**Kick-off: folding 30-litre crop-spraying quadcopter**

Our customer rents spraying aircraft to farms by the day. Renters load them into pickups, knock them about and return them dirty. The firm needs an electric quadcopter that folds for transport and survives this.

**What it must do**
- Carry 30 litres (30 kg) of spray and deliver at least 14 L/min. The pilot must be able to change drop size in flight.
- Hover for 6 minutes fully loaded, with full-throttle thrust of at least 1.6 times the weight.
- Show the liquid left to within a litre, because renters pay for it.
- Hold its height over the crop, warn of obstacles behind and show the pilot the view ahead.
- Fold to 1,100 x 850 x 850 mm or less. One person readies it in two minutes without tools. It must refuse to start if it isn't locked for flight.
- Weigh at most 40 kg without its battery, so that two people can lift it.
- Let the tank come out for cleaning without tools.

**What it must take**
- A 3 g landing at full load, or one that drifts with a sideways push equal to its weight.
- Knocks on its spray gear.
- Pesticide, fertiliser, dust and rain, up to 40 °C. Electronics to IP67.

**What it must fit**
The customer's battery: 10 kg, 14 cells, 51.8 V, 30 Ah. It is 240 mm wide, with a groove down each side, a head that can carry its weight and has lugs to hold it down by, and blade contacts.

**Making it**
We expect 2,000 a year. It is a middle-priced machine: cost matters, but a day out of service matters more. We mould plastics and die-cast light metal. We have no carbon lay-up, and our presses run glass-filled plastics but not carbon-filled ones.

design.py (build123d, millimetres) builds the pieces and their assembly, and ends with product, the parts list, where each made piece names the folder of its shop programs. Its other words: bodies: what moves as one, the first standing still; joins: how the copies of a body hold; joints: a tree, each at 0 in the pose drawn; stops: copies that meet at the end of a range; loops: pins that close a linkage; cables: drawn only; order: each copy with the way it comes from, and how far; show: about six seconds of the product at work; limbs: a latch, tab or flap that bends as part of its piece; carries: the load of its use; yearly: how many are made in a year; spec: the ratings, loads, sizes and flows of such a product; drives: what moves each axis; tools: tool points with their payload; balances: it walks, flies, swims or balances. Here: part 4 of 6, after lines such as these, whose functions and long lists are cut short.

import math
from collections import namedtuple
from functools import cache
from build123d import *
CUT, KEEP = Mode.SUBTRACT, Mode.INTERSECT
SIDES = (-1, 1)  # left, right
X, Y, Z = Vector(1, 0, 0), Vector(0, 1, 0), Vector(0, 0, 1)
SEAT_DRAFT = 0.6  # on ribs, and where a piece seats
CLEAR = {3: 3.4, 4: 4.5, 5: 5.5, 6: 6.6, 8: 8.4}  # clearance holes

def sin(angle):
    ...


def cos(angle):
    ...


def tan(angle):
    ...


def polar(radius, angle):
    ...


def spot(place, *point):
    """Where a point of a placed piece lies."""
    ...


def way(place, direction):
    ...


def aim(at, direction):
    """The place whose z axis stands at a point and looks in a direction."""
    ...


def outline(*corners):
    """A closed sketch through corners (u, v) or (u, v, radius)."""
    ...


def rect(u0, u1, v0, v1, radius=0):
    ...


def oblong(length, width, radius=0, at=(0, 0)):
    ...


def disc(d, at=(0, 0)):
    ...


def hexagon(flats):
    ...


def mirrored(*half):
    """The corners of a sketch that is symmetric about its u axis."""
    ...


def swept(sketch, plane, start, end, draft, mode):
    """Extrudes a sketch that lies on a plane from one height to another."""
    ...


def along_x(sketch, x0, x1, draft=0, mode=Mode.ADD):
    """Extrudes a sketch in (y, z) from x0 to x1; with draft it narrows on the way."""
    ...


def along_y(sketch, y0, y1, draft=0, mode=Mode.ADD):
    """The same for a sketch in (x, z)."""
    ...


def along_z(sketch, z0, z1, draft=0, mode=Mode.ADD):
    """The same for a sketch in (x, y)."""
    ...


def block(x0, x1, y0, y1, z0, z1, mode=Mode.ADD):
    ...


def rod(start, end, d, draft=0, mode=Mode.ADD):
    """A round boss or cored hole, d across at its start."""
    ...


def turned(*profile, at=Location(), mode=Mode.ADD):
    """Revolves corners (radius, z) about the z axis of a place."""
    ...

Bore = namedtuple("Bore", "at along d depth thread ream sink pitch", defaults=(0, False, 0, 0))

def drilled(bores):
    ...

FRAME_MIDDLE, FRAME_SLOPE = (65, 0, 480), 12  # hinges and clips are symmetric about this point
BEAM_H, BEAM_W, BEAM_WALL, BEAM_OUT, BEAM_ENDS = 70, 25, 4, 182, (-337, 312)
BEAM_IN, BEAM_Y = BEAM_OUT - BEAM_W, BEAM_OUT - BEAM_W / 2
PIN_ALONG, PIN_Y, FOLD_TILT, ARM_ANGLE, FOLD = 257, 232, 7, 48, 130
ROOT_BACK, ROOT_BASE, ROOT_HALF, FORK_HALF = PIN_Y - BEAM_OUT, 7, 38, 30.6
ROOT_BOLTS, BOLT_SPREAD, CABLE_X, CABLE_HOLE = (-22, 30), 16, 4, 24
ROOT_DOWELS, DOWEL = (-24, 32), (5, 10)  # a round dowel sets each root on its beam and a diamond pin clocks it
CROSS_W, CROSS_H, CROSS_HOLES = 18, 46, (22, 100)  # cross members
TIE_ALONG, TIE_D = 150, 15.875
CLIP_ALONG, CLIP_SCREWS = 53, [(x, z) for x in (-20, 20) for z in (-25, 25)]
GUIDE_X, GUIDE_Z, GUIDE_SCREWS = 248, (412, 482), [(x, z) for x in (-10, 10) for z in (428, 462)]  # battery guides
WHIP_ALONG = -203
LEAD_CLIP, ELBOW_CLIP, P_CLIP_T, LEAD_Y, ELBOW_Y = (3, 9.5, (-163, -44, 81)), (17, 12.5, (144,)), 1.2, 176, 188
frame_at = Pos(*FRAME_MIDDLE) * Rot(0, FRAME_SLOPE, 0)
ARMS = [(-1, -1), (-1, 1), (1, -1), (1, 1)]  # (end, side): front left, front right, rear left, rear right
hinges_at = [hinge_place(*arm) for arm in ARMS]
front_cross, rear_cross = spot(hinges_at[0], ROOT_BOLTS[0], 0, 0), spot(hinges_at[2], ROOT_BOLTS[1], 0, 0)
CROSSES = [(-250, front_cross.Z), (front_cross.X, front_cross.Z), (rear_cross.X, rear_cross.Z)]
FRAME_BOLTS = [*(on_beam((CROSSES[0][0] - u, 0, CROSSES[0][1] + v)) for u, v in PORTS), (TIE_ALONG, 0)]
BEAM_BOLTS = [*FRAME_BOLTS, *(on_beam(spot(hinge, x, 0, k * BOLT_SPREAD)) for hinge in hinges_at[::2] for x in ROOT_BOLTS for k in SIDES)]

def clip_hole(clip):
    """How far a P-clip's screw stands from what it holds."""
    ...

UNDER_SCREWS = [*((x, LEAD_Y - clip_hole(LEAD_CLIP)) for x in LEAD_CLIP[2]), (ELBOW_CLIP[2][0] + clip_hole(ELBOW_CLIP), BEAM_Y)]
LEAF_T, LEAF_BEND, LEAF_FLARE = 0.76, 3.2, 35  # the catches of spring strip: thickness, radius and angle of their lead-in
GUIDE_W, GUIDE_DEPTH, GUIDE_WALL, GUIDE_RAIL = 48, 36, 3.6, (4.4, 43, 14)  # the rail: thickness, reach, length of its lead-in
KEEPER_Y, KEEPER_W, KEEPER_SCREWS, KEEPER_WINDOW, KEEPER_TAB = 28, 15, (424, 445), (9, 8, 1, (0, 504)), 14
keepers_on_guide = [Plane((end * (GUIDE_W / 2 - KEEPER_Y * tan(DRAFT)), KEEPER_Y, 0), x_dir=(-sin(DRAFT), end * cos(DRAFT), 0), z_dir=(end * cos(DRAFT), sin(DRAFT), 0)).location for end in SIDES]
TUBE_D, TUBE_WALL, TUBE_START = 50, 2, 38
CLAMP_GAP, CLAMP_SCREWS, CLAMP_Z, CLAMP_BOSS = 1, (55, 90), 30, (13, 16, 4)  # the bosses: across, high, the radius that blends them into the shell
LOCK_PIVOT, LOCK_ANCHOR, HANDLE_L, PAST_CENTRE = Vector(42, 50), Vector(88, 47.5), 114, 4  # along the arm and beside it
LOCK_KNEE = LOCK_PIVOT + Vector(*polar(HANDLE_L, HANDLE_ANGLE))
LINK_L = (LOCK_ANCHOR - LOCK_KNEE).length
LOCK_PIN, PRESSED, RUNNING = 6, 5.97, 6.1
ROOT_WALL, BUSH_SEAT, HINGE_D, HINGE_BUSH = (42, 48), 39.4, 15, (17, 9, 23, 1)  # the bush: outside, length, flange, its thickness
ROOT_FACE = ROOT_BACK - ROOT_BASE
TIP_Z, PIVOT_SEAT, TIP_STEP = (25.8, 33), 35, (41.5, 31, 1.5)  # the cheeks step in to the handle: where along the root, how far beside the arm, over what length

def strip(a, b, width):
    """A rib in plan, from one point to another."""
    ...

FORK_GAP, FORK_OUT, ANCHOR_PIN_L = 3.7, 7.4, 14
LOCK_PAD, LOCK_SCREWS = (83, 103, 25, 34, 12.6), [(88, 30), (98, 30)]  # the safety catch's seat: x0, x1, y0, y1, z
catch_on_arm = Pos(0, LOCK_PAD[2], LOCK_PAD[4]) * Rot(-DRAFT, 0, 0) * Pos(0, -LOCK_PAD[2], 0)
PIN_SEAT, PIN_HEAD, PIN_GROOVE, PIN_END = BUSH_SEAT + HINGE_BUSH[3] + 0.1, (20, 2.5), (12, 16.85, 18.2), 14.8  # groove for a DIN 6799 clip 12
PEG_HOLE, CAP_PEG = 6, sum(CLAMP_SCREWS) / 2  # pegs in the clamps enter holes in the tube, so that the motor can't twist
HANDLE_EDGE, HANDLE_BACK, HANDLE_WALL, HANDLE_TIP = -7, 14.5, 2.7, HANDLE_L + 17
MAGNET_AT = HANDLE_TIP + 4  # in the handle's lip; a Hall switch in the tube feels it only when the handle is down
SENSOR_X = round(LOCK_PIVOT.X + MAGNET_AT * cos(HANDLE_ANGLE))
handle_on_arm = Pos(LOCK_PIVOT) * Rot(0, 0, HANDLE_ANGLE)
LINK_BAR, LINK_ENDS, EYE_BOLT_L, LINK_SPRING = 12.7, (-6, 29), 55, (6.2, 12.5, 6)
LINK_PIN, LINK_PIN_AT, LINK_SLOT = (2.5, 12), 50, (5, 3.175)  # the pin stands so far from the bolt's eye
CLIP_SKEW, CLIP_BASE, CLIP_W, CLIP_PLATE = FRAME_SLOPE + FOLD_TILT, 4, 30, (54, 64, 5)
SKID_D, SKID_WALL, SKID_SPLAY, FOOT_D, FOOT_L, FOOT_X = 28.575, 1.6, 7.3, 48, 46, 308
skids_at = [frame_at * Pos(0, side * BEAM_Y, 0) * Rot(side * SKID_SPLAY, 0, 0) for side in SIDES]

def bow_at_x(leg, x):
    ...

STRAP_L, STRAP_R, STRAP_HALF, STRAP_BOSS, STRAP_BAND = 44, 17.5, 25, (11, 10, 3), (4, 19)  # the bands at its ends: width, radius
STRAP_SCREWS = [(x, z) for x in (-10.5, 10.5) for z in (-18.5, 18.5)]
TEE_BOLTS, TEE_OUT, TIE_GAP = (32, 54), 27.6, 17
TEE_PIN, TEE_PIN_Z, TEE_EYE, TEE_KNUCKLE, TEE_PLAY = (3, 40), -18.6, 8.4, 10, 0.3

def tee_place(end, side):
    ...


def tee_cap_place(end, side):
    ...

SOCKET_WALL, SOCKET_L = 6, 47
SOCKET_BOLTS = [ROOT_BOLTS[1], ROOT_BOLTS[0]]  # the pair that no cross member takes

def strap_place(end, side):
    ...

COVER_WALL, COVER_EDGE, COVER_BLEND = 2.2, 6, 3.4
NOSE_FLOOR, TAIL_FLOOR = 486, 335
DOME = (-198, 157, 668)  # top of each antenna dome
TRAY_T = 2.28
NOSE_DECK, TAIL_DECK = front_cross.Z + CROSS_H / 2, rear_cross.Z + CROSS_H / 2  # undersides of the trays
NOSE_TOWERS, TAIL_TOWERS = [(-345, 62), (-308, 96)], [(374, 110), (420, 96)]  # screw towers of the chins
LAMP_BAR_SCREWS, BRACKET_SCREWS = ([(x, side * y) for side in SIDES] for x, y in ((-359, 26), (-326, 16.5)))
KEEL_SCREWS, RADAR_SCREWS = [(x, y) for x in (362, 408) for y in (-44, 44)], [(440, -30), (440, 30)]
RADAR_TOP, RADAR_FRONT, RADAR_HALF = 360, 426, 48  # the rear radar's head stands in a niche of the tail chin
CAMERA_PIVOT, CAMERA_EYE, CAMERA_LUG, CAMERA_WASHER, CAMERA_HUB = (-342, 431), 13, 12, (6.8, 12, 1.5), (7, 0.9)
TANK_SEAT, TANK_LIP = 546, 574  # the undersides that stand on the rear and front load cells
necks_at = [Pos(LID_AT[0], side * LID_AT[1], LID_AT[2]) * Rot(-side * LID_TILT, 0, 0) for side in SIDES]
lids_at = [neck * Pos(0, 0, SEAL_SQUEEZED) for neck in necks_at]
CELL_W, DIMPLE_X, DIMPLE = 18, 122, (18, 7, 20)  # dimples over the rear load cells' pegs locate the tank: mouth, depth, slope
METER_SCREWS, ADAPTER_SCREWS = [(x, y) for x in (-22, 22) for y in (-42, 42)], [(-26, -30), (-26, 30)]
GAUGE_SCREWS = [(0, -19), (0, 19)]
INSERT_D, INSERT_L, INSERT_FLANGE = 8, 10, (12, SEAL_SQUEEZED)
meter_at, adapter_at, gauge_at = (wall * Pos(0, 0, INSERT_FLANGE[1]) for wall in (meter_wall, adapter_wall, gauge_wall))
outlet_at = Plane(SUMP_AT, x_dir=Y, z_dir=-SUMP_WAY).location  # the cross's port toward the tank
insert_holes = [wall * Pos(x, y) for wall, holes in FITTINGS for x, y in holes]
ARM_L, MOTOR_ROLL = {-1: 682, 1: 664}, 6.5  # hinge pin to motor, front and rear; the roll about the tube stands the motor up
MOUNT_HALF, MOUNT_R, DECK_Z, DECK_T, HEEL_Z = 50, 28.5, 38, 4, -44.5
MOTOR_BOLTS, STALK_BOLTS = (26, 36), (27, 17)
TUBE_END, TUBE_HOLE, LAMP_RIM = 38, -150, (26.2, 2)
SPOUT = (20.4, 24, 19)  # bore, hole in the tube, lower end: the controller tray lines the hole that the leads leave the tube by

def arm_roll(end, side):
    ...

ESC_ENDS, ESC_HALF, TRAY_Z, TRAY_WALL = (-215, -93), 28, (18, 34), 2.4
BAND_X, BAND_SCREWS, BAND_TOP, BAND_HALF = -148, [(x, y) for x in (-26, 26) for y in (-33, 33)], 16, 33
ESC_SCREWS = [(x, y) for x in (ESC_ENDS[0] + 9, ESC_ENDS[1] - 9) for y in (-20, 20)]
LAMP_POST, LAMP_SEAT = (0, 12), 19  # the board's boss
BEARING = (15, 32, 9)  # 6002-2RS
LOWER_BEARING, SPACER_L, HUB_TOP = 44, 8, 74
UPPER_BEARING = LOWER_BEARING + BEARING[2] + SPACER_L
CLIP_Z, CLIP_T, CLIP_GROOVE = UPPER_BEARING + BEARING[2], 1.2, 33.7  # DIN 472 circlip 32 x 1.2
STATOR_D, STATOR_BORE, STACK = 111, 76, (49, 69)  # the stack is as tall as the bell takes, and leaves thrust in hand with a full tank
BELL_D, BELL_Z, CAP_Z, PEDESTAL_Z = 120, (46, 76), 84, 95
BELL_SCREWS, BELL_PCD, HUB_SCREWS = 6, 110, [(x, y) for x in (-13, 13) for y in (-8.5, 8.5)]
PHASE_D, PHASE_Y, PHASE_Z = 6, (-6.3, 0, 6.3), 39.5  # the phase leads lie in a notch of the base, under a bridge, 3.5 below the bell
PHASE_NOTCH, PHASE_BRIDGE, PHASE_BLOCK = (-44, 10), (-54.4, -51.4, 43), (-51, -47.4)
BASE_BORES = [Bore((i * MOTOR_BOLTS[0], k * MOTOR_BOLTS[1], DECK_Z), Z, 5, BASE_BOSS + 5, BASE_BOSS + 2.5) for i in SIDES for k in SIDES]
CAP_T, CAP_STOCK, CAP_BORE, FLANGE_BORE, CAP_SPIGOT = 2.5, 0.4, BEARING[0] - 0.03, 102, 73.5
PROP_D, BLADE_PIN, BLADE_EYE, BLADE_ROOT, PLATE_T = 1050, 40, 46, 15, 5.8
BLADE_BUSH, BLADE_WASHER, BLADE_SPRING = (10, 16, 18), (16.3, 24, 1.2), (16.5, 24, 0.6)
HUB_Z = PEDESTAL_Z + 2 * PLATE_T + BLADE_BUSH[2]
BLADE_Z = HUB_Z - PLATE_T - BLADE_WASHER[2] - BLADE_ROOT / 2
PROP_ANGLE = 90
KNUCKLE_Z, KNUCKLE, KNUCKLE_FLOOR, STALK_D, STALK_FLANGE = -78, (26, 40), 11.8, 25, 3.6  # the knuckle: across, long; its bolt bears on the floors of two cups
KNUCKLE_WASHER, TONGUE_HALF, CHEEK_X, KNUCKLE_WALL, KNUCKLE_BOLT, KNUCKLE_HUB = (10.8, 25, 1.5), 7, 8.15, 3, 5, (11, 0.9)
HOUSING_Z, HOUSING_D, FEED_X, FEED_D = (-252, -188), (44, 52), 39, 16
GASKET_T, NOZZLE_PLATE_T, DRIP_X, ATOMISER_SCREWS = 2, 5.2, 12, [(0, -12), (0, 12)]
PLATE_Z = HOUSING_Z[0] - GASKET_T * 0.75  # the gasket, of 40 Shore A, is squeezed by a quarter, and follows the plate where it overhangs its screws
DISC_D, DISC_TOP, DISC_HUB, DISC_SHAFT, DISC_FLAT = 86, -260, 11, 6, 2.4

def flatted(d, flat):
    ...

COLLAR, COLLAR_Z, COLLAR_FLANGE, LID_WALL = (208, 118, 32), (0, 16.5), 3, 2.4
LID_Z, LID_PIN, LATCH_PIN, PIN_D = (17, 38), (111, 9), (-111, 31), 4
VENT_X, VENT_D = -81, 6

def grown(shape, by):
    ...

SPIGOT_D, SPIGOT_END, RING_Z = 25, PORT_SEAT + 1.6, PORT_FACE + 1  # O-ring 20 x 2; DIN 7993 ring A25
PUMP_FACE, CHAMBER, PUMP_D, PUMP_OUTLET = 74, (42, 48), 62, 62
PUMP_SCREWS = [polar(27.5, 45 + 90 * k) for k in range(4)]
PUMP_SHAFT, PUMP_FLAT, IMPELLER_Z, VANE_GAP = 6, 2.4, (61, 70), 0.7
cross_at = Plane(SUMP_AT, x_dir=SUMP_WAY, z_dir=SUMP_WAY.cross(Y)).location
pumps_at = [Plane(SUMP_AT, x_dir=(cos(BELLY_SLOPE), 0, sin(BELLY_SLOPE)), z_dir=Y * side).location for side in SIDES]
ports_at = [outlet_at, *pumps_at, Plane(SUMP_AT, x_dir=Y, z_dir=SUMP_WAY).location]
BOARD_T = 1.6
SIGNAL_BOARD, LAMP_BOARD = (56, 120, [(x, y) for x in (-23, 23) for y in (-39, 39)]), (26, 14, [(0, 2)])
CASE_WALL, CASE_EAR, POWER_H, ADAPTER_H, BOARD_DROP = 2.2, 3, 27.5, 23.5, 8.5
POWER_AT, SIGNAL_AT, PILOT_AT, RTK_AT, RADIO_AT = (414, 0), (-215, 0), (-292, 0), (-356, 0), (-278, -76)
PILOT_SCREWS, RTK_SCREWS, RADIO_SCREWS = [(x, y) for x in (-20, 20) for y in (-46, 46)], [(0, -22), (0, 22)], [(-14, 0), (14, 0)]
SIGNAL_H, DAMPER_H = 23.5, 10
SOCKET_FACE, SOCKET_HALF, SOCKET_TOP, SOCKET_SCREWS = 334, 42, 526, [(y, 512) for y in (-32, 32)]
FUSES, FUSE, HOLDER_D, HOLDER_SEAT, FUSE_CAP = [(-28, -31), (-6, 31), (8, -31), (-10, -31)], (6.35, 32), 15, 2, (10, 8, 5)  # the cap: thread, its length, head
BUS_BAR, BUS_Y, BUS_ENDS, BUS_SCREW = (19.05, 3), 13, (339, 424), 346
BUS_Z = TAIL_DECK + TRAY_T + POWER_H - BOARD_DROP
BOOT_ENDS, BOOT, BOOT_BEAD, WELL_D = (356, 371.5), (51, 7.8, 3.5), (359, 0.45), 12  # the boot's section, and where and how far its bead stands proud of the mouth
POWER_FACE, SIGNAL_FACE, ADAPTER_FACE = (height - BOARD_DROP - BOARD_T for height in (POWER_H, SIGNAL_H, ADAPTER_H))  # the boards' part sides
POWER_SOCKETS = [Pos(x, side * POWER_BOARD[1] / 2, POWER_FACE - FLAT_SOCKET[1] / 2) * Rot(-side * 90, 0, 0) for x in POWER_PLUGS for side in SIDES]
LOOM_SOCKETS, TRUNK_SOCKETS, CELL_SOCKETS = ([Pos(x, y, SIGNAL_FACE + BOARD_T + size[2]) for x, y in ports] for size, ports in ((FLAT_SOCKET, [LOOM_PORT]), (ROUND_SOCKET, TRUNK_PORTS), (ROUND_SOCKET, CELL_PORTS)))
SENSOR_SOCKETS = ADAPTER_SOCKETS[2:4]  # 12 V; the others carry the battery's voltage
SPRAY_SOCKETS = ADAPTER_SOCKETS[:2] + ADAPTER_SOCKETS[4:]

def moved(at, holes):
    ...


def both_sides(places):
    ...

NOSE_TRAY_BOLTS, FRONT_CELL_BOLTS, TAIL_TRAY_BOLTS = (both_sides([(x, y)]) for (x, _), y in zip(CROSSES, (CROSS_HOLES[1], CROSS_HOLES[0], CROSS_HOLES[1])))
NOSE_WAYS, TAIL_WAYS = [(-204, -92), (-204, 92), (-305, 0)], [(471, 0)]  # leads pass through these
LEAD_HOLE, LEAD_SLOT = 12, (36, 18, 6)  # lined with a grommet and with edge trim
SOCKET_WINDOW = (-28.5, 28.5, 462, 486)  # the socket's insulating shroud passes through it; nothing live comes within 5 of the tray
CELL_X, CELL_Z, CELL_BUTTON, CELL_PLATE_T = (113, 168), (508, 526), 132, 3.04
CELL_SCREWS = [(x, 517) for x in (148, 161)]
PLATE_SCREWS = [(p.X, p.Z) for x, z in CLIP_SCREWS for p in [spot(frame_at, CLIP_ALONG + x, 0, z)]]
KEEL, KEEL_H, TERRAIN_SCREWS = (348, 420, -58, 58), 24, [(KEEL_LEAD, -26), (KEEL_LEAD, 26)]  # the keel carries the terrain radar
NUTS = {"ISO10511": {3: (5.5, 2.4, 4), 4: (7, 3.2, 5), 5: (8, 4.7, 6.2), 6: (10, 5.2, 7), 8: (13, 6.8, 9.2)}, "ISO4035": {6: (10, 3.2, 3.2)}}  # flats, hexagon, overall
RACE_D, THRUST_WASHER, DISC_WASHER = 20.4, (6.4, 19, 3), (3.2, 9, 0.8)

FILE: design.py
def make_circlip():
    with BuildPart() as ring:
        lugs = [disc(5.4, polar(CLIP_GROOVE / 2 - 2.7, angle)) for angle in (-66, -114)]
        holes = [disc(2.5, polar(CLIP_GROOVE / 2 - 2.9, angle)) for angle in (-66, -114)]
        along_z(((disc(CLIP_GROOVE + 1) - disc(CLIP_GROOVE - 5.2, (0, -0.6)) + lugs) & disc(CLIP_GROOVE)) - [rect(-3.3, 3.3, -20, 0), *holes], 0, CLIP_T)
    return ring.part


def make_wire_ring():
    with BuildPart() as ring:
        revolve(Plane.XZ * disc(2, (SPIGOT_D / 2, 0)), Axis.Z, 345)
    return ring.part


VALVE_THREAD, VALVE_TOP, PORT_CLEAR = 8, 32, 6.5


def make_drip_valve():
    """It shuts when the pump stops: the nozzles hang up to 0.5 m, or 0.05 bar, under the liquid's level."""
    with BuildPart() as valve:
        along_z(Rot(0, 0, 30) * hexagon(14), 0, 6)
        turned((0, -VALVE_THREAD), (4.4, -VALVE_THREAD), (5, 0.6 - VALVE_THREAD), (5, -1), (4.35, -1), (4.35, 0), (6, 0), (6, 6), (8.5, 7), (8.5, VALVE_TOP - 4), (6, VALVE_TOP - 3),
               (6, VALVE_TOP - 1.5), (8, VALVE_TOP - 1.5), (8, VALVE_TOP), (0, VALVE_TOP))
        along_z(disc(PORT_CLEAR), -VALVE_THREAD, VALVE_TOP, mode=CUT)
    return valve.part


def make_damper():
    with BuildPart() as damper:
        turned((0, -10), (2, -10), (2, 0), (5, 0), (5, DAMPER_H), (2, DAMPER_H), (2, DAMPER_H + 10), (0, DAMPER_H + 10))
    return damper.part


def make_insert():
    with BuildPart() as insert:
        r, (flange, thick) = INSERT_D / 2 + 0.02, INSERT_FLANGE  # tight in its hole, where it rubs and melts
        turned((0, -INSERT_L), (r - 0.5, -INSERT_L), (r, 0.8 - INSERT_L), (r, -thick), (flange / 2, -thick), (flange / 2, 0), (2, 0), (2, 1.5 - INSERT_L), (0, 1.5 - INSERT_L))
    return insert.part


# ---------------------------------------------------------------- bought units
def tapped(points, z, along, d, depth):
    return [Bore((x, y, z), along, d, depth + 1, depth) for x, y in points]

def make_arm_tube(end):
    with BuildPart() as tube:
        along_x(disc(TUBE_D) - disc(TUBE_D - 2 * TUBE_WALL), TUBE_START - ARM_L[end], TUBE_END)
        rod((TUBE_HOLE, 0, 0), (TUBE_HOLE, 0, TUBE_D), SPOUT[1], mode=CUT)
        rod((0, -TUBE_D, 0), (0, TUBE_D, 0), PEG_HOLE, mode=CUT)
        for side in SIDES:  # one tube serves both sides
            x = CAP_PEG - ARM_L[end]
            rod((x, 0, 0), spot(Rot(-arm_roll(end, side), 0, 0), x, -TUBE_D, 0), PEG_HOLE, mode=CUT)
    return tube.part


SLOTS, POLES, AIR_GAP, COIL_END = 36, 42, 0.5, 2.5
FLANGE_Z = BELL_Z[1] - 4
RING_BORES = tapped([polar(BELL_PCD / 2, 360 * k / BELL_SCREWS) for k in range(BELL_SCREWS)], BELL_Z[1], -Z, 3, 4)


def make_stator():
    with BuildPart() as stator:
        yoke, tip = STATOR_BORE / 2 + 3.5, STATOR_D / 2
        tooth = mirrored((yoke - 1, 1.8), (tip - 2.2, 1.8), (tip - 1.6, 3.8), (tip - 0.15, 3.8))
        along_z(disc(2 * yoke) + [Rot(0, 0, 360 * k / SLOTS) * outline(*tooth) for k in range(SLOTS)] - disc(STATOR_BORE + 0.08), *STACK)
        with BuildPart(mode=Mode.PRIVATE) as coil:
            along_x(rect(-3.4, 3.4, STACK[0] - COIL_END, STACK[1] + COIL_END - 0.2, 2), yoke + 0.6, tip - 2.6)
        with PolarLocations(0, SLOTS):
            add(coil.part)
        block(*PHASE_BLOCK, 0.4 - PHASE_NOTCH[1], PHASE_NOTCH[1] - 0.4, PHASE_Z - PHASE_D / 2 - 0.3, STACK[0] - COIL_END + 1)  # the moulded joint of windings and leads
    return stator.part


def make_magnet_ring():
    with BuildPart() as ring:
        r = BELL_D / 2
        turned((r - 2, BELL_Z[0]), (r - 0.6, BELL_Z[0]), (r, BELL_Z[0] + 0.6), (r, BELL_Z[1] - 0.6), (r - 0.6, BELL_Z[1]), (FLANGE_BORE / 2, BELL_Z[1]), (FLANGE_BORE / 2, FLANGE_Z), (r - 2, FLANGE_Z))
        with Locations((0, 0, sum(STACK) / 2)), PolarLocations(STATOR_D / 2 + AIR_GAP + 1.2, POLES):
            Box(2.4, 7, STACK[1] - STACK[0])
        drilled(RING_BORES)
    return ring.part


ESC_TOP, ESC_FINS, ESC_FINNED, ESC_NOSE = 61, 6, 72, -66
ESC_BORES = tapped(ESC_SCREWS, TRAY_Z[1], Z, 3, 7)


def make_speed_controller():
    with BuildPart() as case:
        back, front, half = ESC_ENDS[0] + 1, ESC_ENDS[1] - 1, ESC_HALF - 1
        along_z(rect(back, front, -half, half, 4), TRAY_Z[1], ESC_TOP)
        chamfer(case.faces().sort_by(Axis.Z)[-1].edges(), 3)
        with Locations(*[(x, 0, ESC_TOP) for x in range(back + 10, back + ESC_FINNED, 6)]):
            Box(3.6, 2 * ESC_HALF, 2 * ESC_FINS, mode=CUT)
        along_y(outline((front, TRAY_Z[1] + 1), (ESC_NOSE, TRAY_Z[1] + 1), (ESC_NOSE, 50, 3), (front + 8, 54), (front, 54)), -19, 19)  # cover over the phase terminals
        for x in (front + 8, front + 18):
            along_x(rect(-21, 21, TRAY_Z[1] + 1, 55, 3), x, x + 3)
        drilled(ESC_BORES)
    return case.part


SENSOR_L, SENSOR_Y = 14, 20


def make_hall_switch():
    with BuildPart() as switch:
        along_y(oblong(SENSOR_L, 8, 1.5), SENSOR_Y - 3, TUBE_D / 2)
        along_x(disc(TUBE_D - 2 * TUBE_WALL - 0.06), -SENSOR_L, SENSOR_L, mode=KEEP)  # it lies against the tube's bore
    return switch.part


def sealed_motor(d, ends, shaft, bores):
    """A motor's can; the shaft leaves at its first end."""
    with BuildPart() as can:
        along_z(disc(d), *ends)
        chamfer(can.faces().sort_by(Axis.Z)[-1].edges(), d / 30)
        along_z(disc(shaft + 0.06), ends[0], ends[1] - 8, mode=CUT)
        drilled(bores)
    return can.part


def flatted_shaft(d, flat, tip, flat_end, end):
    with BuildPart() as shaft:
        along_z(flatted(d, flat), tip, flat_end)
        along_z(disc(d), flat_end, end)
    return shaft.part


ATOMISER_Z, PUMP_Z = (HOUSING_Z[0], -200), (PUMP_FACE, 122)
DISC_TIP, PUMP_TIP = DISC_TOP - DISC_HUB + 0.2, IMPELLER_Z[0] + 0.2
ATOMISER_BORES, PUMP_BORES = tapped(ATOMISER_SCREWS, HOUSING_Z[0], Z, 3, 7), tapped(PUMP_SCREWS, PUMP_FACE, Z, 3, 8)
DISC_BORES, IMPELLER_BORES = (tapped([(0, 0)], tip, Z, 3, 7) for tip in (DISC_TIP, PUMP_TIP))


def make_atomiser_motor():
    return sealed_motor(HOUSING_D[0] - 0.3, ATOMISER_Z, DISC_SHAFT, ATOMISER_BORES)


def make_atomiser_shaft():
    with BuildPart() as shaft:
        add(flatted_shaft(DISC_SHAFT, DISC_FLAT, DISC_TIP, DISC_TOP, ATOMISER_Z[1] - 8.1))
        drilled(DISC_BORES)
    return shaft.part


def make_pump_motor():
    return sealed_motor(PUMP_D, PUMP_Z, PUMP_SHAFT, PUMP_BORES)


def make_pump_shaft():
    with BuildPart() as shaft:
        add(flatted_shaft(PUMP_SHAFT, PUMP_FLAT, PUMP_TIP, IMPELLER_Z[1], PUMP_Z[1] - 8.1))
        drilled(IMPELLER_BORES)
    return shaft.part


METER_CHANNEL, METER_TIP = (28, 14), 39  # beside the middle and off the tank


def make_flow_meter():
    with BuildPart() as meter:
        along_z(oblong(56, 96, 6) - [disc(CLEAR[4], at) for at in METER_SCREWS], 0, CASE_EAR)
        along_z(oblong(52, 74, 5), CASE_EAR, 27, 3)
        for side in SIDES:
            channel = aim((0, side * METER_CHANNEL[0], METER_CHANNEL[1]), X)
            turned((0, -METER_TIP), (8, -METER_TIP), (8, METER_TIP), (0, METER_TIP), at=channel)
            turned((0, -METER_TIP), (PORT_CLEAR / 2, -METER_TIP), (PORT_CLEAR / 2, METER_TIP), (0, METER_TIP), at=channel, mode=CUT)
    return meter.part


def make_p_clip(clip):
    """It lies on z = 0 with its loop along x."""
    with BuildPart() as band:
        bore, width, _ = clip
        centre, hole = (0, bore / 2 + P_CLIP_T), clip_hole(clip)
        along_x(disc(bore + 2 * P_CLIP_T - 0.02, centre) + rect(0, hole + 4.5, 0, 2 * P_CLIP_T) - disc(bore, centre), -width / 2, width / 2)
        rod((0, hole, 0), (0, hole, 2 * P_CLIP_T), CLEAR[4], mode=CUT)
    return band.part


ELBOW_LEG = 28


def make_hose_elbow():
    with BuildPart() as elbow:
        r = ELBOW_CLIP[0] / 2
        Sphere(r - 1.2)
        for leg in (X, Y):
            turned((0, 0), (r - 2, 0), (r - 2, 8), (r, 10), (r, ELBOW_LEG - 3), (r - 2, ELBOW_LEG - 3), (r - 2, ELBOW_LEG - 1.5), (r - 0.5, ELBOW_LEG - 1.5), (r - 0.5, ELBOW_LEG), (0, ELBOW_LEG), at=aim((0, 0, 0), leg))
        for leg, d in ((X, PORT_CLEAR), (Y, PORT_CLEAR - 0.5)):
            rod(leg * -2, leg * ELBOW_LEG, d, mode=CUT)
    return elbow.part


def make_grommet(hole, bore, rim, panel):
    """The panel's face lies on z = 0."""
    with BuildPart() as grommet:
        lip = 2
        turned((bore / 2, lip, 0.4), (rim / 2, lip, 0.8), (rim / 2, 0), (hole / 2, 0), (hole / 2, -panel), (hole / 2 + 2, -panel), (hole / 2 + 2, -panel - lip, 0.8), (bore / 2, -panel - lip, 0.4))
    return grommet.part


def make_edge_trim():
    with BuildPart() as trim:
        along_z(grown(LEAD_SLOT, 0), -TRAY_T, 0)
        for z in (0, -TRAY_T - 1):
            along_z(grown(LEAD_SLOT, 1.5), z, z + 1)
        along_z(grown(LEAD_SLOT, -1), -TRAY_T - 1, 1, mode=CUT)
    return trim.part


def make_beam_trim():
    """It lines the sawn end of a beam, which lies on z = 0."""
    with BuildPart() as trim:
        inside = (BEAM_W - 2 * BEAM_WALL, BEAM_H - 2 * BEAM_WALL, 1)
        along_z(grown(inside, 0), -6, 0)
        along_z(grown(inside, BEAM_WALL - 0.5), 0, 1.5)
        along_z(oblong(inside[0] - 2, inside[1] - 2, 2), -6, 1.5, mode=CUT)
    return trim.part


def plug_nose(size, key, seal=0.0):
    """A flat keys it, and on a round plug a keyway too; seal: how far the plug's seal stands proud of the socket's bore."""
    width, high = size[:2]
    nose = grown((width - 3, high - 3, high / 2 - 1.6), seal) - rect(-width, width, high / 2 - 2.2 + seal, high)
    return nose - Rot(0, 0, key) * rect(high / 2 - 2.5 + seal, high, seal - 0.7, 0.7 - seal) if key else nose


def make_socket(size, key=0):
    with BuildPart() as socket:
        along_z(oblong(*size[:2], 1), -size[2], size[3])
        along_z(plug_nose(size, key), size[3], size[3] - 8, mode=CUT)
    return socket.part


def make_plug(size, key=0):
    with BuildPart() as plug:
        along_z(plug_nose(size, key, 0.03), size[3], size[3] - 7.5)
        along_z(oblong(size[0] + 1, size[1] + 1, 5), size[3], size[3] + size[4])
        chamfer(plug.faces().sort_by(Axis.Z)[-1].edges(), 0.8)
    return plug.part


HOLDER_H = HOLDER_SEAT + FUSE[1]


def make_fuse_holder():
    with BuildPart() as holder:
        r, bore, (d, length, _) = HOLDER_D / 2, FUSE[0] / 2 + 0.1, FUSE_CAP
        turned((0, 0), (r, 0), (r, HOLDER_H - 0.8), (r - 0.8, HOLDER_H), (d / 2, HOLDER_H), (d / 2, HOLDER_H - length - 1), (bore, HOLDER_H - length - 1), (bore, HOLDER_SEAT), (0, HOLDER_SEAT))
    return holder.part


def make_fuse_cap():
    """It bears on z = 0; a coin turns it."""
    with BuildPart() as cap:
        bore, (d, length, head) = FUSE[0] / 2 + 0.1, FUSE_CAP
        turned((bore, -length), (d / 2 - 0.5, -length), (d / 2, 0.5 - length), (d / 2, 0), (HOLDER_D / 2 - 0.5, 0), (HOLDER_D / 2 - 0.5, head, 1), (0, head), (0, 0), (bore, 0))
        block(-1, 1, -HOLDER_D, HOLDER_D, head - 2, head, CUT)
    return cap.part


def make_fuse():
    with BuildPart() as fuse:
        r, end = FUSE[0] / 2, FUSE[1] / 2
        turned(*mirrored((0, end), (r, end, 0.6), (r, end - 6), (r - 0.25, end - 6)))
    return fuse.part


def make_well_cap():
    """The socket's top lies on z = 0."""
    with BuildPart() as cap:
        r = WELL_D / 2
        turned((0, 1.5), (r + 1.5, 1.5, 0.6), (r + 1.5, 0), (r + 0.2, 0), (r + 0.2, -2.7), (r - 0.4, -3.5), (r - 2, -3.5), (r - 2, -0.5), (0, -0.5))
    return cap.part


def make_vent_valve():
    """It lets air in as the pumps draw, and no liquid out. The lid's top lies on z = 0."""
    with BuildPart() as valve:
        r = VENT_D / 2
        turned((r - 1, 1), (r + 2, 1, 0.6), (r + 2, 0), (r, 0), (r, -LID_WALL), (r + 1, -LID_WALL), (r, -LID_WALL - 2), (1.2, -13), (0, -13), (0, -12), (r - 1, -LID_WALL - 2))
    return valve.part


GAUGE = (18, 24, 7)


def make_level_gauge():
    with BuildPart() as gauge:
        along_z(oblong(10, 2 * GAUGE_SCREWS[1][1] + 10, 4.5) - [disc(CLEAR[4], at) for at in GAUGE_SCREWS], 0, CASE_EAR)
        along_z(oblong(*GAUGE[:2], 2), -INSERT_FLANGE[1], GAUGE[2])
    return gauge.part


FRONT_CELL_H = 10
REAR_CELL_BORES = [Bore((x, -CELL_W / 2, z), Y, 4, CELL_W + 1, CELL_W) for x, z in CELL_SCREWS]
FRONT_CELL_BORES = tapped(FRONT_CELL_BOLTS, NOSE_DECK + TRAY_T, Z, 4, FRONT_CELL_H - 2)


def make_rear_load_cell():
    with BuildPart() as cell:
        root = CELL_SCREWS[0][0] - 6
        block(root, CELL_X[1], -CELL_W / 2, CELL_W / 2, *CELL_Z)
        along_y(rect(CELL_X[0], root, *CELL_Z, 1.5), 1 - CELL_W / 2, CELL_W / 2 - 1)  # its gauges lie under a cover
        turned((0, CELL_Z[1]), (5, CELL_Z[1]), (5, CELL_Z[1] + 8), (15, CELL_Z[1] + 14), (15, TANK_SEAT, 1), (7, TANK_SEAT), (4.8, TANK_SEAT + 6, 1), (0, TANK_SEAT + 6), at=Pos(DIMPLE_X, 0, 0))
        drilled(REAR_CELL_BORES)
    return cell.part


def make_front_load_cell():
    with BuildPart() as cell:
        x, low = front_cross.X, NOSE_DECK + TRAY_T
        along_x(rect(-30, 30, low, low + FRONT_CELL_H, 1) - rect(-14, 14, low - 1, low + 2), x - 9, x + 9)
        rod((x + 2, 0, low + FRONT_CELL_H), (x + 2, 0, TANK_LIP), 14)
        drilled(FRONT_CELL_BORES)
    return cell.part


PILOT, RTK, RADIO = (56, 76, 24), (44, 58, 16), (42, 32, 14)
RTK_BORES, RADIO_BORES = tapped(RTK_SCREWS, 0, Z, 3, 7), tapped(RADIO_SCREWS, 0, Z, 3, 7)


def module(size, bores):
    with BuildPart() as case:
        along_z(oblong(size[0], size[1], 4), 0, size[2])
        chamfer(case.faces().sort_by(Axis.Z)[-1].edges(), 1.5)
        drilled(bores)
    return case.part


def make_flight_controller():
    with BuildPart() as case:
        add(module(PILOT, []))
        along_z(oblong(PILOT[0], PILOT[1] + 28, 4) - [disc(CLEAR[4], at) for at in PILOT_SCREWS], 0, CASE_EAR)
    return case.part


GNSS_L, WHIP_L, WHIP_THREAD = 40, 172, 5


def make_satellite_antenna():
    with BuildPart() as antenna:
        turned((0, 0), (11, 0), (11, 6 - GNSS_L), (4, 6 - GNSS_L), (4, -GNSS_L), (0, -GNSS_L))
    return antenna.part


def make_rod_antenna():
    with BuildPart() as whip:
        turned((0, -WHIP_THREAD), (3, -WHIP_THREAD), (3, 0), (5, 0), (5, 14), (3.4, 24), (3, WHIP_L, 2), (0, WHIP_L))
    return whip.part


LAMP_BAR, LAMP_BAR_HALF = (-379, -350.5, 453, 449), 45  # front, back, and its underside there
LAMP_BAR_BORES = tapped(LAMP_BAR_SCREWS, NOSE_FLOOR, -Z, 4, 8)


def make_lamp_bar():
    with BuildPart() as bar:
        front, back, front_low, back_low = LAMP_BAR
        along_y(outline((front, NOSE_FLOOR - 4, 3), (front + 12, NOSE_FLOOR), (back, NOSE_FLOOR), (back, back_low, 3), (front, front_low, 3)), -LAMP_BAR_HALF, LAMP_BAR_HALF)
        for side in SIDES:  # its two lamps
            rod((front, side * 27, front_low + 14), (front + 2, side * 27, front_low + 14), 20, 30, CUT)
        drilled(LAMP_BAR_BORES)
    return bar.part


CAMERA_D, CAMERA_DROP, CAMERA_DIP, CAMERA_TAIL = 42, (27, 225), 20, (14, 4, 52)  # the ball hangs so far from the bolt, at that angle; the lug's tail: long, wide, angle
CAMERA_TILT = (-43.5, 46)  # up, the ball meets the lamp bar; down, the tail meets the bracket's web
CAMERA_BALL = Vector(CAMERA_PIVOT) + Vector(polar(*CAMERA_DROP))
camera_axis = aim((CAMERA_BALL.X, 0, CAMERA_BALL.Y), (-cos(CAMERA_DIP), 0, -sin(CAMERA_DIP)))  # z looks out through the lens


def make_camera():
    with BuildPart() as camera:
        r, (x, z), (length, width, angle) = CAMERA_D / 2, CAMERA_PIVOT, CAMERA_TAIL
        with BuildPart(mode=Mode.PRIVATE) as ball:
            Sphere(r)
            turned((0, r - 3.5), (7, r - 3.5), (8.5, r - 2), (r, r - 2), (r, r), (0, r), mode=CUT)  # lens
            for seam in (-9, 8):
                along_z(disc(2 * r + 2) - disc(2 * math.sqrt(r * r - seam * seam) - 2), seam - 0.4, seam + 0.4, mode=CUT)
        add(camera_axis * ball.part)
        lug = disc(CAMERA_EYE - 1, CAMERA_PIVOT) + [strip(CAMERA_PIVOT, CAMERA_BALL, CAMERA_EYE - 2), strip(CAMERA_PIVOT, Vector(CAMERA_PIVOT) + Vector(polar(length, angle)), width)]
        along_y(lug, -CAMERA_LUG / 2, CAMERA_LUG / 2)
        hub = CAMERA_LUG / 2 + CAMERA_HUB[1]
        rod((x, -hub, z), (x, hub, z), CAMERA_HUB[0])
        rod((x, -hub, z), (x, hub, z), 4.1, mode=CUT)
    return camera.part


RADAR_FOOT, RADAR_LEAN, RADAR_COVER, RADAR_CORNER = (468, 279), 11, 20, 11
RADAR_BORES = tapped(RADAR_SCREWS, RADAR_TOP, -Z, 4, 8)


def make_rear_radar():
    with BuildPart() as radar:
        (x, z), half = RADAR_FOOT, RADAR_HALF
        face = Plane((x, 0, z), x_dir=Y, z_dir=(cos(RADAR_LEAN), 0, sin(RADAR_LEAN)))
        along_y(outline((RADAR_FRONT, RADAR_TOP), (x - (RADAR_TOP - z) * tan(RADAR_LEAN), RADAR_TOP), (x, z), (443, z - 25 * tan(RADAR_LEAN)), (432, 284), (RADAR_FRONT, 305)), -half, half)
        for side in SIDES:
            swept(outline((side * (half - RADAR_CORNER - 1), -1), (side * (half + 1), -1), (side * (half + 1), RADAR_CORNER + 1)), face, -60, 1, 0, CUT)
            swept(rect(*sorted((side * (half - 0.8), side * (half + 1))), 0, 100), face, -RADAR_COVER - 1, -RADAR_COVER, 0, CUT)  # the cover's seam
            for high in (5, 65):  # its own cover screws
                at = spot(face.location, side * 34, high, 0)
                rod(at - face.z_dir, at + face.z_dir * 1.5, 5.5)
        for y in range(-30, 31, 10):  # cooling ribs on its back
            along_y(outline((RADAR_FRONT - 1, 306), (RADAR_FRONT + 4, 306), (443, 272), (RADAR_FRONT - 1, 272)), y - 3, y + 3, mode=CUT)
        drilled(RADAR_BORES)
    return radar.part


TERRAIN, TERRAIN_TOP = (345, 399, -42, 42), (TAIL_FLOOR - KEEL_H, 12)  # its top and its height
TERRAIN_BORES = tapped(TERRAIN_SCREWS, TERRAIN_TOP[0], -Z, 4, 8)


def make_terrain_radar():
    with BuildPart() as radar:
        top, high = TERRAIN_TOP
        along_z(rect(*TERRAIN, 5), top, top - high)
        chamfer(radar.faces().sort_by(Axis.Z)[0].edges(), 1.5)
        drilled(TERRAIN_BORES)
    return radar.part


SOCKET_FRONT, BLADES_TOP, SHROUD_END = 308, 541, 362
SOCKET_BORES = [*(Bore((SOCKET_FACE, y, z), -X, 4, 11, 10) for y, z in SOCKET_SCREWS), *tapped([(BUS_SCREW, side * BUS_Y) for side in SIDES], BUS_Z, -Z, 6, 8)]
BLADES_FOOT = [(-35, SOCKET_TOP - 3), (35, SOCKET_TOP - 3), (33, SOCKET_TOP + 1), (-33, SOCKET_TOP + 1)]
SOCKET_BLADES = [side * y for side in SIDES for y in (10, 15, 20, 25, 30)]


def make_socket_blades():
    with BuildPart() as blades:
        along_x(outline(*BLADES_FOOT), SOCKET_FRONT + 5, SOCKET_FACE - 5)
        for y in SOCKET_BLADES:
            along_y(outline((SOCKET_FRONT + 5, SOCKET_TOP), (SOCKET_FACE - 5, SOCKET_TOP), (SOCKET_FACE - 5, BLADES_TOP, 3), (SOCKET_FRONT + 5, BLADES_TOP, 3)), y - 0.75, y + 0.75)
    return blades.part


def make_battery_socket():
    with BuildPart() as socket:
        along_z(rect(SOCKET_FRONT, SOCKET_FACE, 2 - SOCKET_HALF, SOCKET_HALF - 2, 3), SOCKET_WINDOW[2] - 1, SOCKET_TOP)
        along_x(outline(*BLADES_FOOT), SOCKET_FRONT + 5, SOCKET_FACE - 5, mode=CUT)
        left, right, low, high = SOCKET_WINDOW
        along_x(rect(left + 1, right - 1, low + 1, high - 1, 2), SOCKET_FACE, SHROUD_END)
        along_x(oblong(*BOOT, (0, BUS_Z + BUS_BAR[1] / 2)), BOOT_ENDS[0], SHROUD_END, mode=CUT)
        for side in SIDES:  # each terminal lies in a tunnel of its own
            along_x(oblong(BUS_BAR[0] + 1, BUS_BAR[1] + 0.5, at=(side * BUS_Y, BUS_Z + BUS_BAR[1] / 2 + 0.25)), BUS_ENDS[0] - 0.5, SHROUD_END, mode=CUT)
            rod((BUS_SCREW, side * BUS_Y, BUS_Z + 1), (BUS_SCREW, side * BUS_Y, high), WELL_D, mode=CUT)
        drilled(SOCKET_BORES)
    return socket.part


# ---------------------------------------------------------------- where the copies stand
FLIP = Rot(180, 0, 0)


def each(places, *inside):
    return [place * local for place in places for local in inside]


def upright(points, z):
    return [Pos(x, y, z) for x, y in points]


def inverted(points, z):
    return [Pos(x, y, z) * FLIP for x, y in points]


def sideways(points, y, side):
    """Places at (x, z) whose z axes look along y."""
    return [Pos(x, y, z) * Rot(-side * 90, 0, 0) for x, z in points]


def raised(*heights):
    return [Pos(0, 0, z) for z in heights]


arms_at = each(hinges_at, Rot(0, 0, -ARM_ANGLE))
motors_at = [arm * Pos(ARM_L[end], 0, 0) * Rot(arm_roll(end, side), 0, 0) for arm, (end, side) in zip(arms_at, ARMS)]
handles_at, catches_at = each(arms_at, handle_on_arm), each(arms_at, catch_on_arm)
links_at = each(arms_at, Plane(LOCK_KNEE, x_dir=LOCK_ANCHOR - LOCK_KNEE, z_dir=Z).location)
hubs_at = each(motors_at, Rot(0, 0, PROP_ANGLE))
blades_at = each(hubs_at, *(Rot(0, 0, turn) * Pos(BLADE_PIN, 0, BLADE_Z) for turn in (0, 180)))
lamps_at = each(motors_at, Plane((TUBE_END, 0, 0), x_dir=Y, z_dir=X).location)
nozzles_at = motors_at[2:]
knuckles_at = each(nozzles_at, Pos(0, 0, KNUCKLE_Z) * Rot(0, 90, 0))  # z along the bolt
latches_at = each(lids_at, Pos(LATCH_PIN[0], 0, LATCH_PIN[1]))
clips_at = [frame_at * Pos(end * CLIP_ALONG, side * BEAM_OUT, 0) * Rot(0, 180 * (end > 0), 0) for side in SIDES for end in SIDES]
tees_at = [[tee_place(end, side) for side in SIDES] for end in (0, 1)]
straps_at, tee_caps_at = ([clamp(end, side) for side in SIDES for end in (0, 1)] for clamp in (strap_place, tee_cap_place))
ties_at = [Plane((left.position.X, 0, left.position.Z), x_dir=Y, z_dir=way(left, Z)).location for left, _ in tees_at]
guides_at = [Pos(GUIDE_X, side * BEAM_IN, 0) * Rot(0, 0, 180 * (side > 0)) for side in SIDES]
keepers_at = [guide * wall for guide, wall in zip(guides_at, keepers_on_guide)]
NOSE_TOP, TAIL_TOP = NOSE_DECK + TRAY_T, TAIL_DECK + TRAY_T
power_at, pilot_at, signal_at = Pos(*POWER_AT, TAIL_TOP), Pos(*PILOT_AT, NOSE_TOP + DAMPER_H), Pos(*SIGNAL_AT, NOSE_TOP)
rtk_at, radio_at = Pos(*RTK_AT, NOSE_TOP), Pos(*RADIO_AT, NOSE_TOP)
fuses_at = each([power_at], *upright(FUSES, POWER_FACE + BOARD_T))
SOCKETS = {"Arm": ("Power", power_at, POWER_SOCKETS), "Signal": ("Signal", signal_at, LOOM_SOCKETS), "Trunk": ("Signal", signal_at, TRUNK_SOCKETS), "Cell": ("Signal", signal_at, CELL_SOCKETS),
           "Spray": ("Adapter", adapter_at, SPRAY_SOCKETS), "Sensor": ("Adapter", adapter_at, SENSOR_SOCKETS)}
CLOCKWISE = (0, 3)  # the front left and rear right rotors, seen from above

AT = {
    "Side beam left": [frame_at * Pos(0, -BEAM_Y, 0)], "Side beam right": [frame_at * Pos(0, BEAM_Y, 0)],
    "Cross member": [Pos(x, 0, z) * Rot(0, 0, 90) for x, z in CROSSES],
    "Tie bar": [frame_at * Pos(TIE_ALONG, 0, 0) * Rot(0, 0, 90)],
    "Crush sleeve": [frame_at * at for side in SIDES for at in sideways(BEAM_BOLTS, side * BEAM_IN, side)],
    "Hinge root": hinges_at, "Diamond pin": each(hinges_at, *sideways([(ROOT_DOWELS[1], 0)], ROOT_FACE, 1)),

    "Hinge bush": each(hinges_at, Pos(0, 0, BUSH_SEAT), FLIP * Pos(0, 0, BUSH_SEAT)),
    "Cable bush": each(hinges_at, *sideways([(CABLE_X, 0)], ROOT_FACE, -1)), "Beam grommet": each(hinges_at, *sideways([(CABLE_X, 0)], ROOT_BACK + BEAM_W, 1)),
    "Arm clip left": clips_at[:2], "Arm clip right": clips_at[2:],
    "Beam trim": [frame_at * Plane((x, side * BEAM_Y, 0), x_dir=Y, z_dir=X * x).location for side in SIDES for x in BEAM_ENDS],
    "Battery guide": guides_at, "Battery catch": keepers_at,
    "Cell plate": [Pos(CELL_BUTTON, side * BEAM_IN + CELL_PLATE_T * (side < 0), FRAME_MIDDLE[2]) * Rot(90, 0, 0) for side in SIDES],
    "Rear load cell": [Pos(0, side * (BEAM_IN + CELL_W / 2), 0) for side in SIDES],
    "Lead clip": [frame_at * Plane((x, side * LEAD_Y, -BEAM_H / 2), x_dir=X * side, z_dir=-Z).location for side in SIDES for x in LEAD_CLIP[2]],
    "Elbow clip": [frame_at * Plane((ELBOW_CLIP[2][0], side * BEAM_Y, -BEAM_H / 2), x_dir=Y, z_dir=-Z).location for side in SIDES],
    "Hose elbow": [frame_at * Plane((ELBOW_CLIP[2][0], side * ELBOW_Y, -BEAM_H / 2 - P_CLIP_T - ELBOW_CLIP[0] / 2), x_dir=X, z_dir=Z * -side).location for side in SIDES],
    "Rod antenna": [frame_at * Pos(WHIP_ALONG, side * BEAM_Y, -BEAM_H / 2) * FLIP for side in SIDES],
    "Skid bow": skids_at,
    "Foot": each(skids_at, *(bow_at_x(leg, x) * Rot(0, 90, 0) for leg, x in ((1, -FOOT_X), (5, FOOT_X)))),
    "Skid socket front left": skids_at[:1], "Skid socket front right": skids_at[1:], "Skid socket rear left": skids_at[:1], "Skid socket rear right": skids_at[1:],
    "Skid tee front left": tees_at[0][:1], "Skid tee front right": tees_at[0][1:], "Skid tee rear left": tees_at[1][:1], "Skid tee rear right": tees_at[1][1:],
    "Tee cap": tee_caps_at, "Tee pin": each(tee_caps_at, Pos(0, 0, TEE_PIN_Z) * Rot(0, 90, 0)), "Skid tie front": ties_at[:1], "Skid tie rear": ties_at[1:],
    "Tube strap": straps_at,
    "Nose tray": raised(NOSE_DECK), "Tail tray": raised(TAIL_DECK), "Tail keel": raised(TAIL_FLOOR),
    "Grommet": upright(NOSE_WAYS[2:], NOSE_TOP) + upright(TAIL_WAYS, TAIL_TOP), "Edge trim": upright(NOSE_WAYS[:2], NOSE_TOP),
    "Damper": upright(moved(PILOT_AT, PILOT_SCREWS), NOSE_TOP),
    "Flight controller": [pilot_at], "RTK unit": [rtk_at], "Receiver": [radio_at],
    "Signal case": [signal_at], "Signal potting": [signal_at], "Signal board": [signal_at * Pos(0, 0, SIGNAL_H - BOARD_DROP) * FLIP],
    **{f"{kind} {part}": each([place], *sockets) for kind, (_, place, sockets) in SOCKETS.items() for part in ("socket", "plug")},
    "Fuse holder": fuses_at, "Fuse cap": each(fuses_at, *raised(HOLDER_H)),
    "Nozzle fuse": each(fuses_at[:2], *raised(HOLDER_H - FUSE[1] / 2)), "Supply fuse": each(fuses_at[2:], *raised(HOLDER_H - FUSE[1] / 2)),
    "Bus bar boot": raised(BUS_Z + BUS_BAR[1] / 2), "Well cap": upright([(BUS_SCREW, side * BUS_Y) for side in SIDES], SOCKET_WINDOW[3] - 1),
    "Power potting": [power_at], "Adapter potting": [adapter_at], "Bus bar": upright([(0, side * BUS_Y) for side in SIDES], BUS_Z),
    "Satellite antenna": upright(both_sides([DOME[:2]]), DOME[2] - COVER_WALL),
    "Power case": [power_at], "Power board": [power_at * Pos(0, 0, POWER_H - BOARD_DROP) * FLIP],
    "Arm sleeve": arms_at, "Sleeve cap": each(arms_at, FLIP),
    "Hinge pin": each(arms_at, Rot(), FLIP),
    "Knee pin": each(links_at, *raised(-10)), "Anchor pin": each(arms_at, Pos(LOCK_ANCHOR - Z * ANCHOR_PIN_L / 2)),
    "Lock sensor": each(arms_at, Pos(SENSOR_X, 0, 0)),
    "Lock handle": handles_at, "Link block": links_at, "Eye bolt": each(links_at, Pos(LINK_L, 0, 0)), "Lock catch": catches_at,
    "Link spring": each(links_at, Pos(LINK_ENDS[1], 0, 0) * Rot(0, 90, 0)), "Link pin": each(links_at, Pos(LINK_L - LINK_PIN_AT, 0, 0)),
    "Front arm tube": motors_at[:2], "Rear arm tube": motors_at[2:],
    "Mount half": each(motors_at, Rot(), Rot(0, 0, 180)),
    "Motor sleeve": each(motors_at, *(Rot(0, 0, turn) * Pos(k * MOTOR_BOLTS[0], MOTOR_BOLTS[1], DECK_Z) for turn in (0, 180) for k in SIDES)),
    **{name: motors_at for name in ("Controller tray", "Speed controller", "Motor base", "Stator", "Motor shaft")}, "Controller band": each(motors_at, Pos(BAND_X, 0, 0)),
    "Fan cap": hubs_at, "Magnet ring": hubs_at,
    "Bearing outer ring": each(motors_at, *raised(LOWER_BEARING, UPPER_BEARING)), "Bearing inner ring": each(motors_at, *raised(LOWER_BEARING, UPPER_BEARING)),
    **{name: each(motors_at, *raised(LOWER_BEARING + BEARING[2])) for name in ("Bearing spacer", "Inner spacer")}, "Circlip": each(motors_at, *raised(CLIP_Z)),
    "Shaft washer": each(motors_at, *inverted([(0, 0)], LOWER_BEARING)), "Shaft screw": each(motors_at, *inverted([(0, 0)], LOWER_BEARING - THRUST_WASHER[2])),
    "Hub plate": each(hubs_at, *raised(PEDESTAL_Z), *inverted([(0, 0)], HUB_Z)),
    "Blade washer": each(blades_at, *raised(-BLADE_ROOT / 2 - BLADE_WASHER[2], BLADE_ROOT / 2)),
    **{name: each(blades_at, *raised(PEDESTAL_Z + PLATE_T - BLADE_Z)) for name in ("Blade bush", "Blade spring")}, "Blade bolt": each(blades_at, *raised(HUB_Z - BLADE_Z)),
    "Blade sleeve": each(blades_at, *raised(-BLADE_ROOT / 2)),
    **{f"{name} {hand}": [at for k, at in enumerate(blades_at) if (k // 2 in CLOCKWISE) == (hand == "CW")] for name in ("Blade", "Tang") for hand in ("CW", "CCW")},
    "Lamp cap": lamps_at, **{name: each(lamps_at, Pos(*(Vector(LAMP_POST) - Vector(LAMP_BOARD[2][0]) + Z * (LAMP_SEAT - BOARD_T)))) for name in ("Lamp board", "Lamp potting")},
    **{name: nozzles_at for name in ("Knuckle fork", "Nozzle stalk", "Nozzle housing", "Atomiser motor", "Atomiser shaft")},
    "Knuckle washer": each(knuckles_at, *raised(TONGUE_HALF), *inverted([(0, 0)], -TONGUE_HALF)),
    "Nozzle gasket": each(nozzles_at, *raised(PLATE_Z)), "Nozzle plate": each(nozzles_at, *raised(PLATE_Z)), "Spray disc": each(nozzles_at, *raised(DISC_TOP)),
    "Disc washer": each(nozzles_at, *inverted([(0, 0)], DISC_TOP - DISC_HUB)), "Drip valve": each(nozzles_at, Pos(FEED_X, 0, HOUSING_Z[1])),
    "Insert": each(insert_holes, *raised(INSERT_FLANGE[1])), "Neck gasket": necks_at, "Filler collar": lids_at, "Lid": lids_at, "Lid latch": latches_at,
    "Lid pin": each(lids_at, *sideways([LID_PIN], -22.5, 1)), "Latch pin": each(latches_at, *sideways([(0, 0)], -20, 1)), "Vent valve": each(lids_at, Pos(VENT_X, 0, LID_Z[1])),
    "Lid gasket": each(lids_at, *raised(COLLAR_FLANGE)), "Strainer": each(lids_at, *raised(COLLAR_FLANGE)),
    "Tank outlet": [outlet_at], "Sump cross": [cross_at], "Sight glass": ports_at[3:], "Union nut": ports_at, "Union ring": each(ports_at[:3], *raised(RING_Z)),
    **{name: pumps_at for name in ("Pump housing", "Impeller", "Pump motor", "Pump shaft")},
    "Impeller washer": each(pumps_at, *inverted([(0, 0)], IMPELLER_Z[0])),
    "Camera washer": [at for side in SIDES for at in sideways([CAMERA_PIVOT], side * CAMERA_LUG / 2, side)],
    "Hose nut": each(pumps_at, aim((0, 0, PUMP_OUTLET), X)),
    "Flow meter": [meter_at], "Level gauge": [gauge_at], "Adapter case": [adapter_at], "Adapter board": [adapter_at * Pos(0, 0, ADAPTER_H - BOARD_DROP) * FLIP],
    **{name: [Pos()] for name in ("Tank", "Nose hood", "Nose chin", "Tail hood", "Tail chin", "Front load cell", "Lamp bar", "Camera bracket", "Camera", "Rear radar", "Terrain radar", "Battery socket", "Socket blades")}}

root_bolts = [(x, k * BOLT_SPREAD) for x in ROOT_BOLTS for k in SIDES]
tower_screws = [(NOSE_TOWERS, NOSE_DECK), (TAIL_TOWERS, TAIL_DECK)]
tray_bolts = [(NOSE_TRAY_BOLTS, NOSE_DECK), (TAIL_TRAY_BOLTS, TAIL_DECK)]
motor_bolts, stalk_bolts = [bore.at[:2] for bore in BASE_BORES], [(i * STALK_BOLTS[0], k * STALK_BOLTS[1]) for i in SIDES for k in SIDES]
tee_seats = [Pos(0, y, (TEE_OUT + 1) / 2 - (y - 8) * tan(SEAT_DRAFT)) for y in TEE_BOLTS]
STANDARD = {
    "Root bolt": ("ISO4762 M6x50", each(hinges_at, *sideways(root_bolts, ROOT_FACE, -1))),
    "Root dowel": (f"ISO2338 {DOWEL[0]}x{DOWEL[1]}", each(hinges_at, *sideways([(ROOT_DOWELS[0], 0)], ROOT_FACE, 1))),
    "Socket nut": ("ISO10511 M6", [hinge * at * Rot(0, 0, 90) for hinge, (end, _) in zip(hinges_at, ARMS) for at in sideways([(SOCKET_BOLTS[end > 0], k * BOLT_SPREAD) for k in SIDES], ROOT_BACK + BEAM_W + SOCKET_WALL, 1)]),
    "Frame bolt": ("ISO7380 M6x40", [frame_at * at for side in SIDES for at in sideways(FRAME_BOLTS, side * BEAM_OUT, side)]),
    "Lock pivot": (f"ISO2338 {LOCK_PIN}x{2 * PIVOT_SEAT}", each(handles_at, *raised(-PIVOT_SEAT))),
    "Hinge clip": ("DIN6799 12", each(arms_at, *(Rot(0, turn, 0) * Pos(0, 0, PIN_GROOVE[1]) for turn in (0, 180)))),
    "Link nut": ("ISO4035 M6", each(links_at, *(Pos(LINK_ENDS[1] + LINK_SPRING[2] + k * NUTS["ISO4035"][6][1], 0, 0) * Rot(0, 90, 0) for k in (0, 1)))),
    "Lock catch screw": ("ISO7380 M3x6", each(catches_at, *upright(LOCK_SCREWS, LEAF_T))),
    "Lock magnet": ("MAGNET 6x2", each(handles_at, *sideways([(MAGNET_AT, 0)], HANDLE_EDGE, 1))),
    "Clip screw": ("ISO7380 M4x8", [clip * at for clip, side in zip(clips_at, (-1, -1, 1, 1)) for at in sideways(CLIP_SCREWS, side * CLIP_BASE, side)]),
    "P-clip screw": ("ISO7380 M4x8", [frame_at * at for side in SIDES for at in inverted([(x, side * y) for x, y in UNDER_SCREWS], -BEAM_H / 2 - 2 * P_CLIP_T)]),
    "Guide screw": ("ISO7380 M4x8", each(guides_at, *sideways(GUIDE_SCREWS, GUIDE_WALL, 1))),
    "Battery catch screw": ("ISO7380 M3x8", each(keepers_at, *upright([(0, z) for z in KEEPER_SCREWS], LEAF_T))),
    "Battery catch nut": ("ISO10511 M3", each(keepers_at, *inverted([(0, z) for z in KEEPER_SCREWS], 0.6 - GUIDE_WALL))),
    "Cell plate screw": ("ISO7380 M4x8", [at for side in SIDES for at in sideways(PLATE_SCREWS, side * (BEAM_IN - CELL_PLATE_T), -side)]),
    "Cell screw": ("ISO7380 M4x12", [at for side in SIDES for at in sideways(CELL_SCREWS, side * (BEAM_IN - CELL_PLATE_T), -side)]),
    "Front cell bolt": ("ISO4762 M4x55", inverted(FRONT_CELL_BOLTS, NOSE_DECK - CROSS_H)),
    "Strap screw": ("ISO7380 M4x20", each(straps_at, *sideways(STRAP_SCREWS, CLAMP_GAP + STRAP_BOSS[1], 1))),
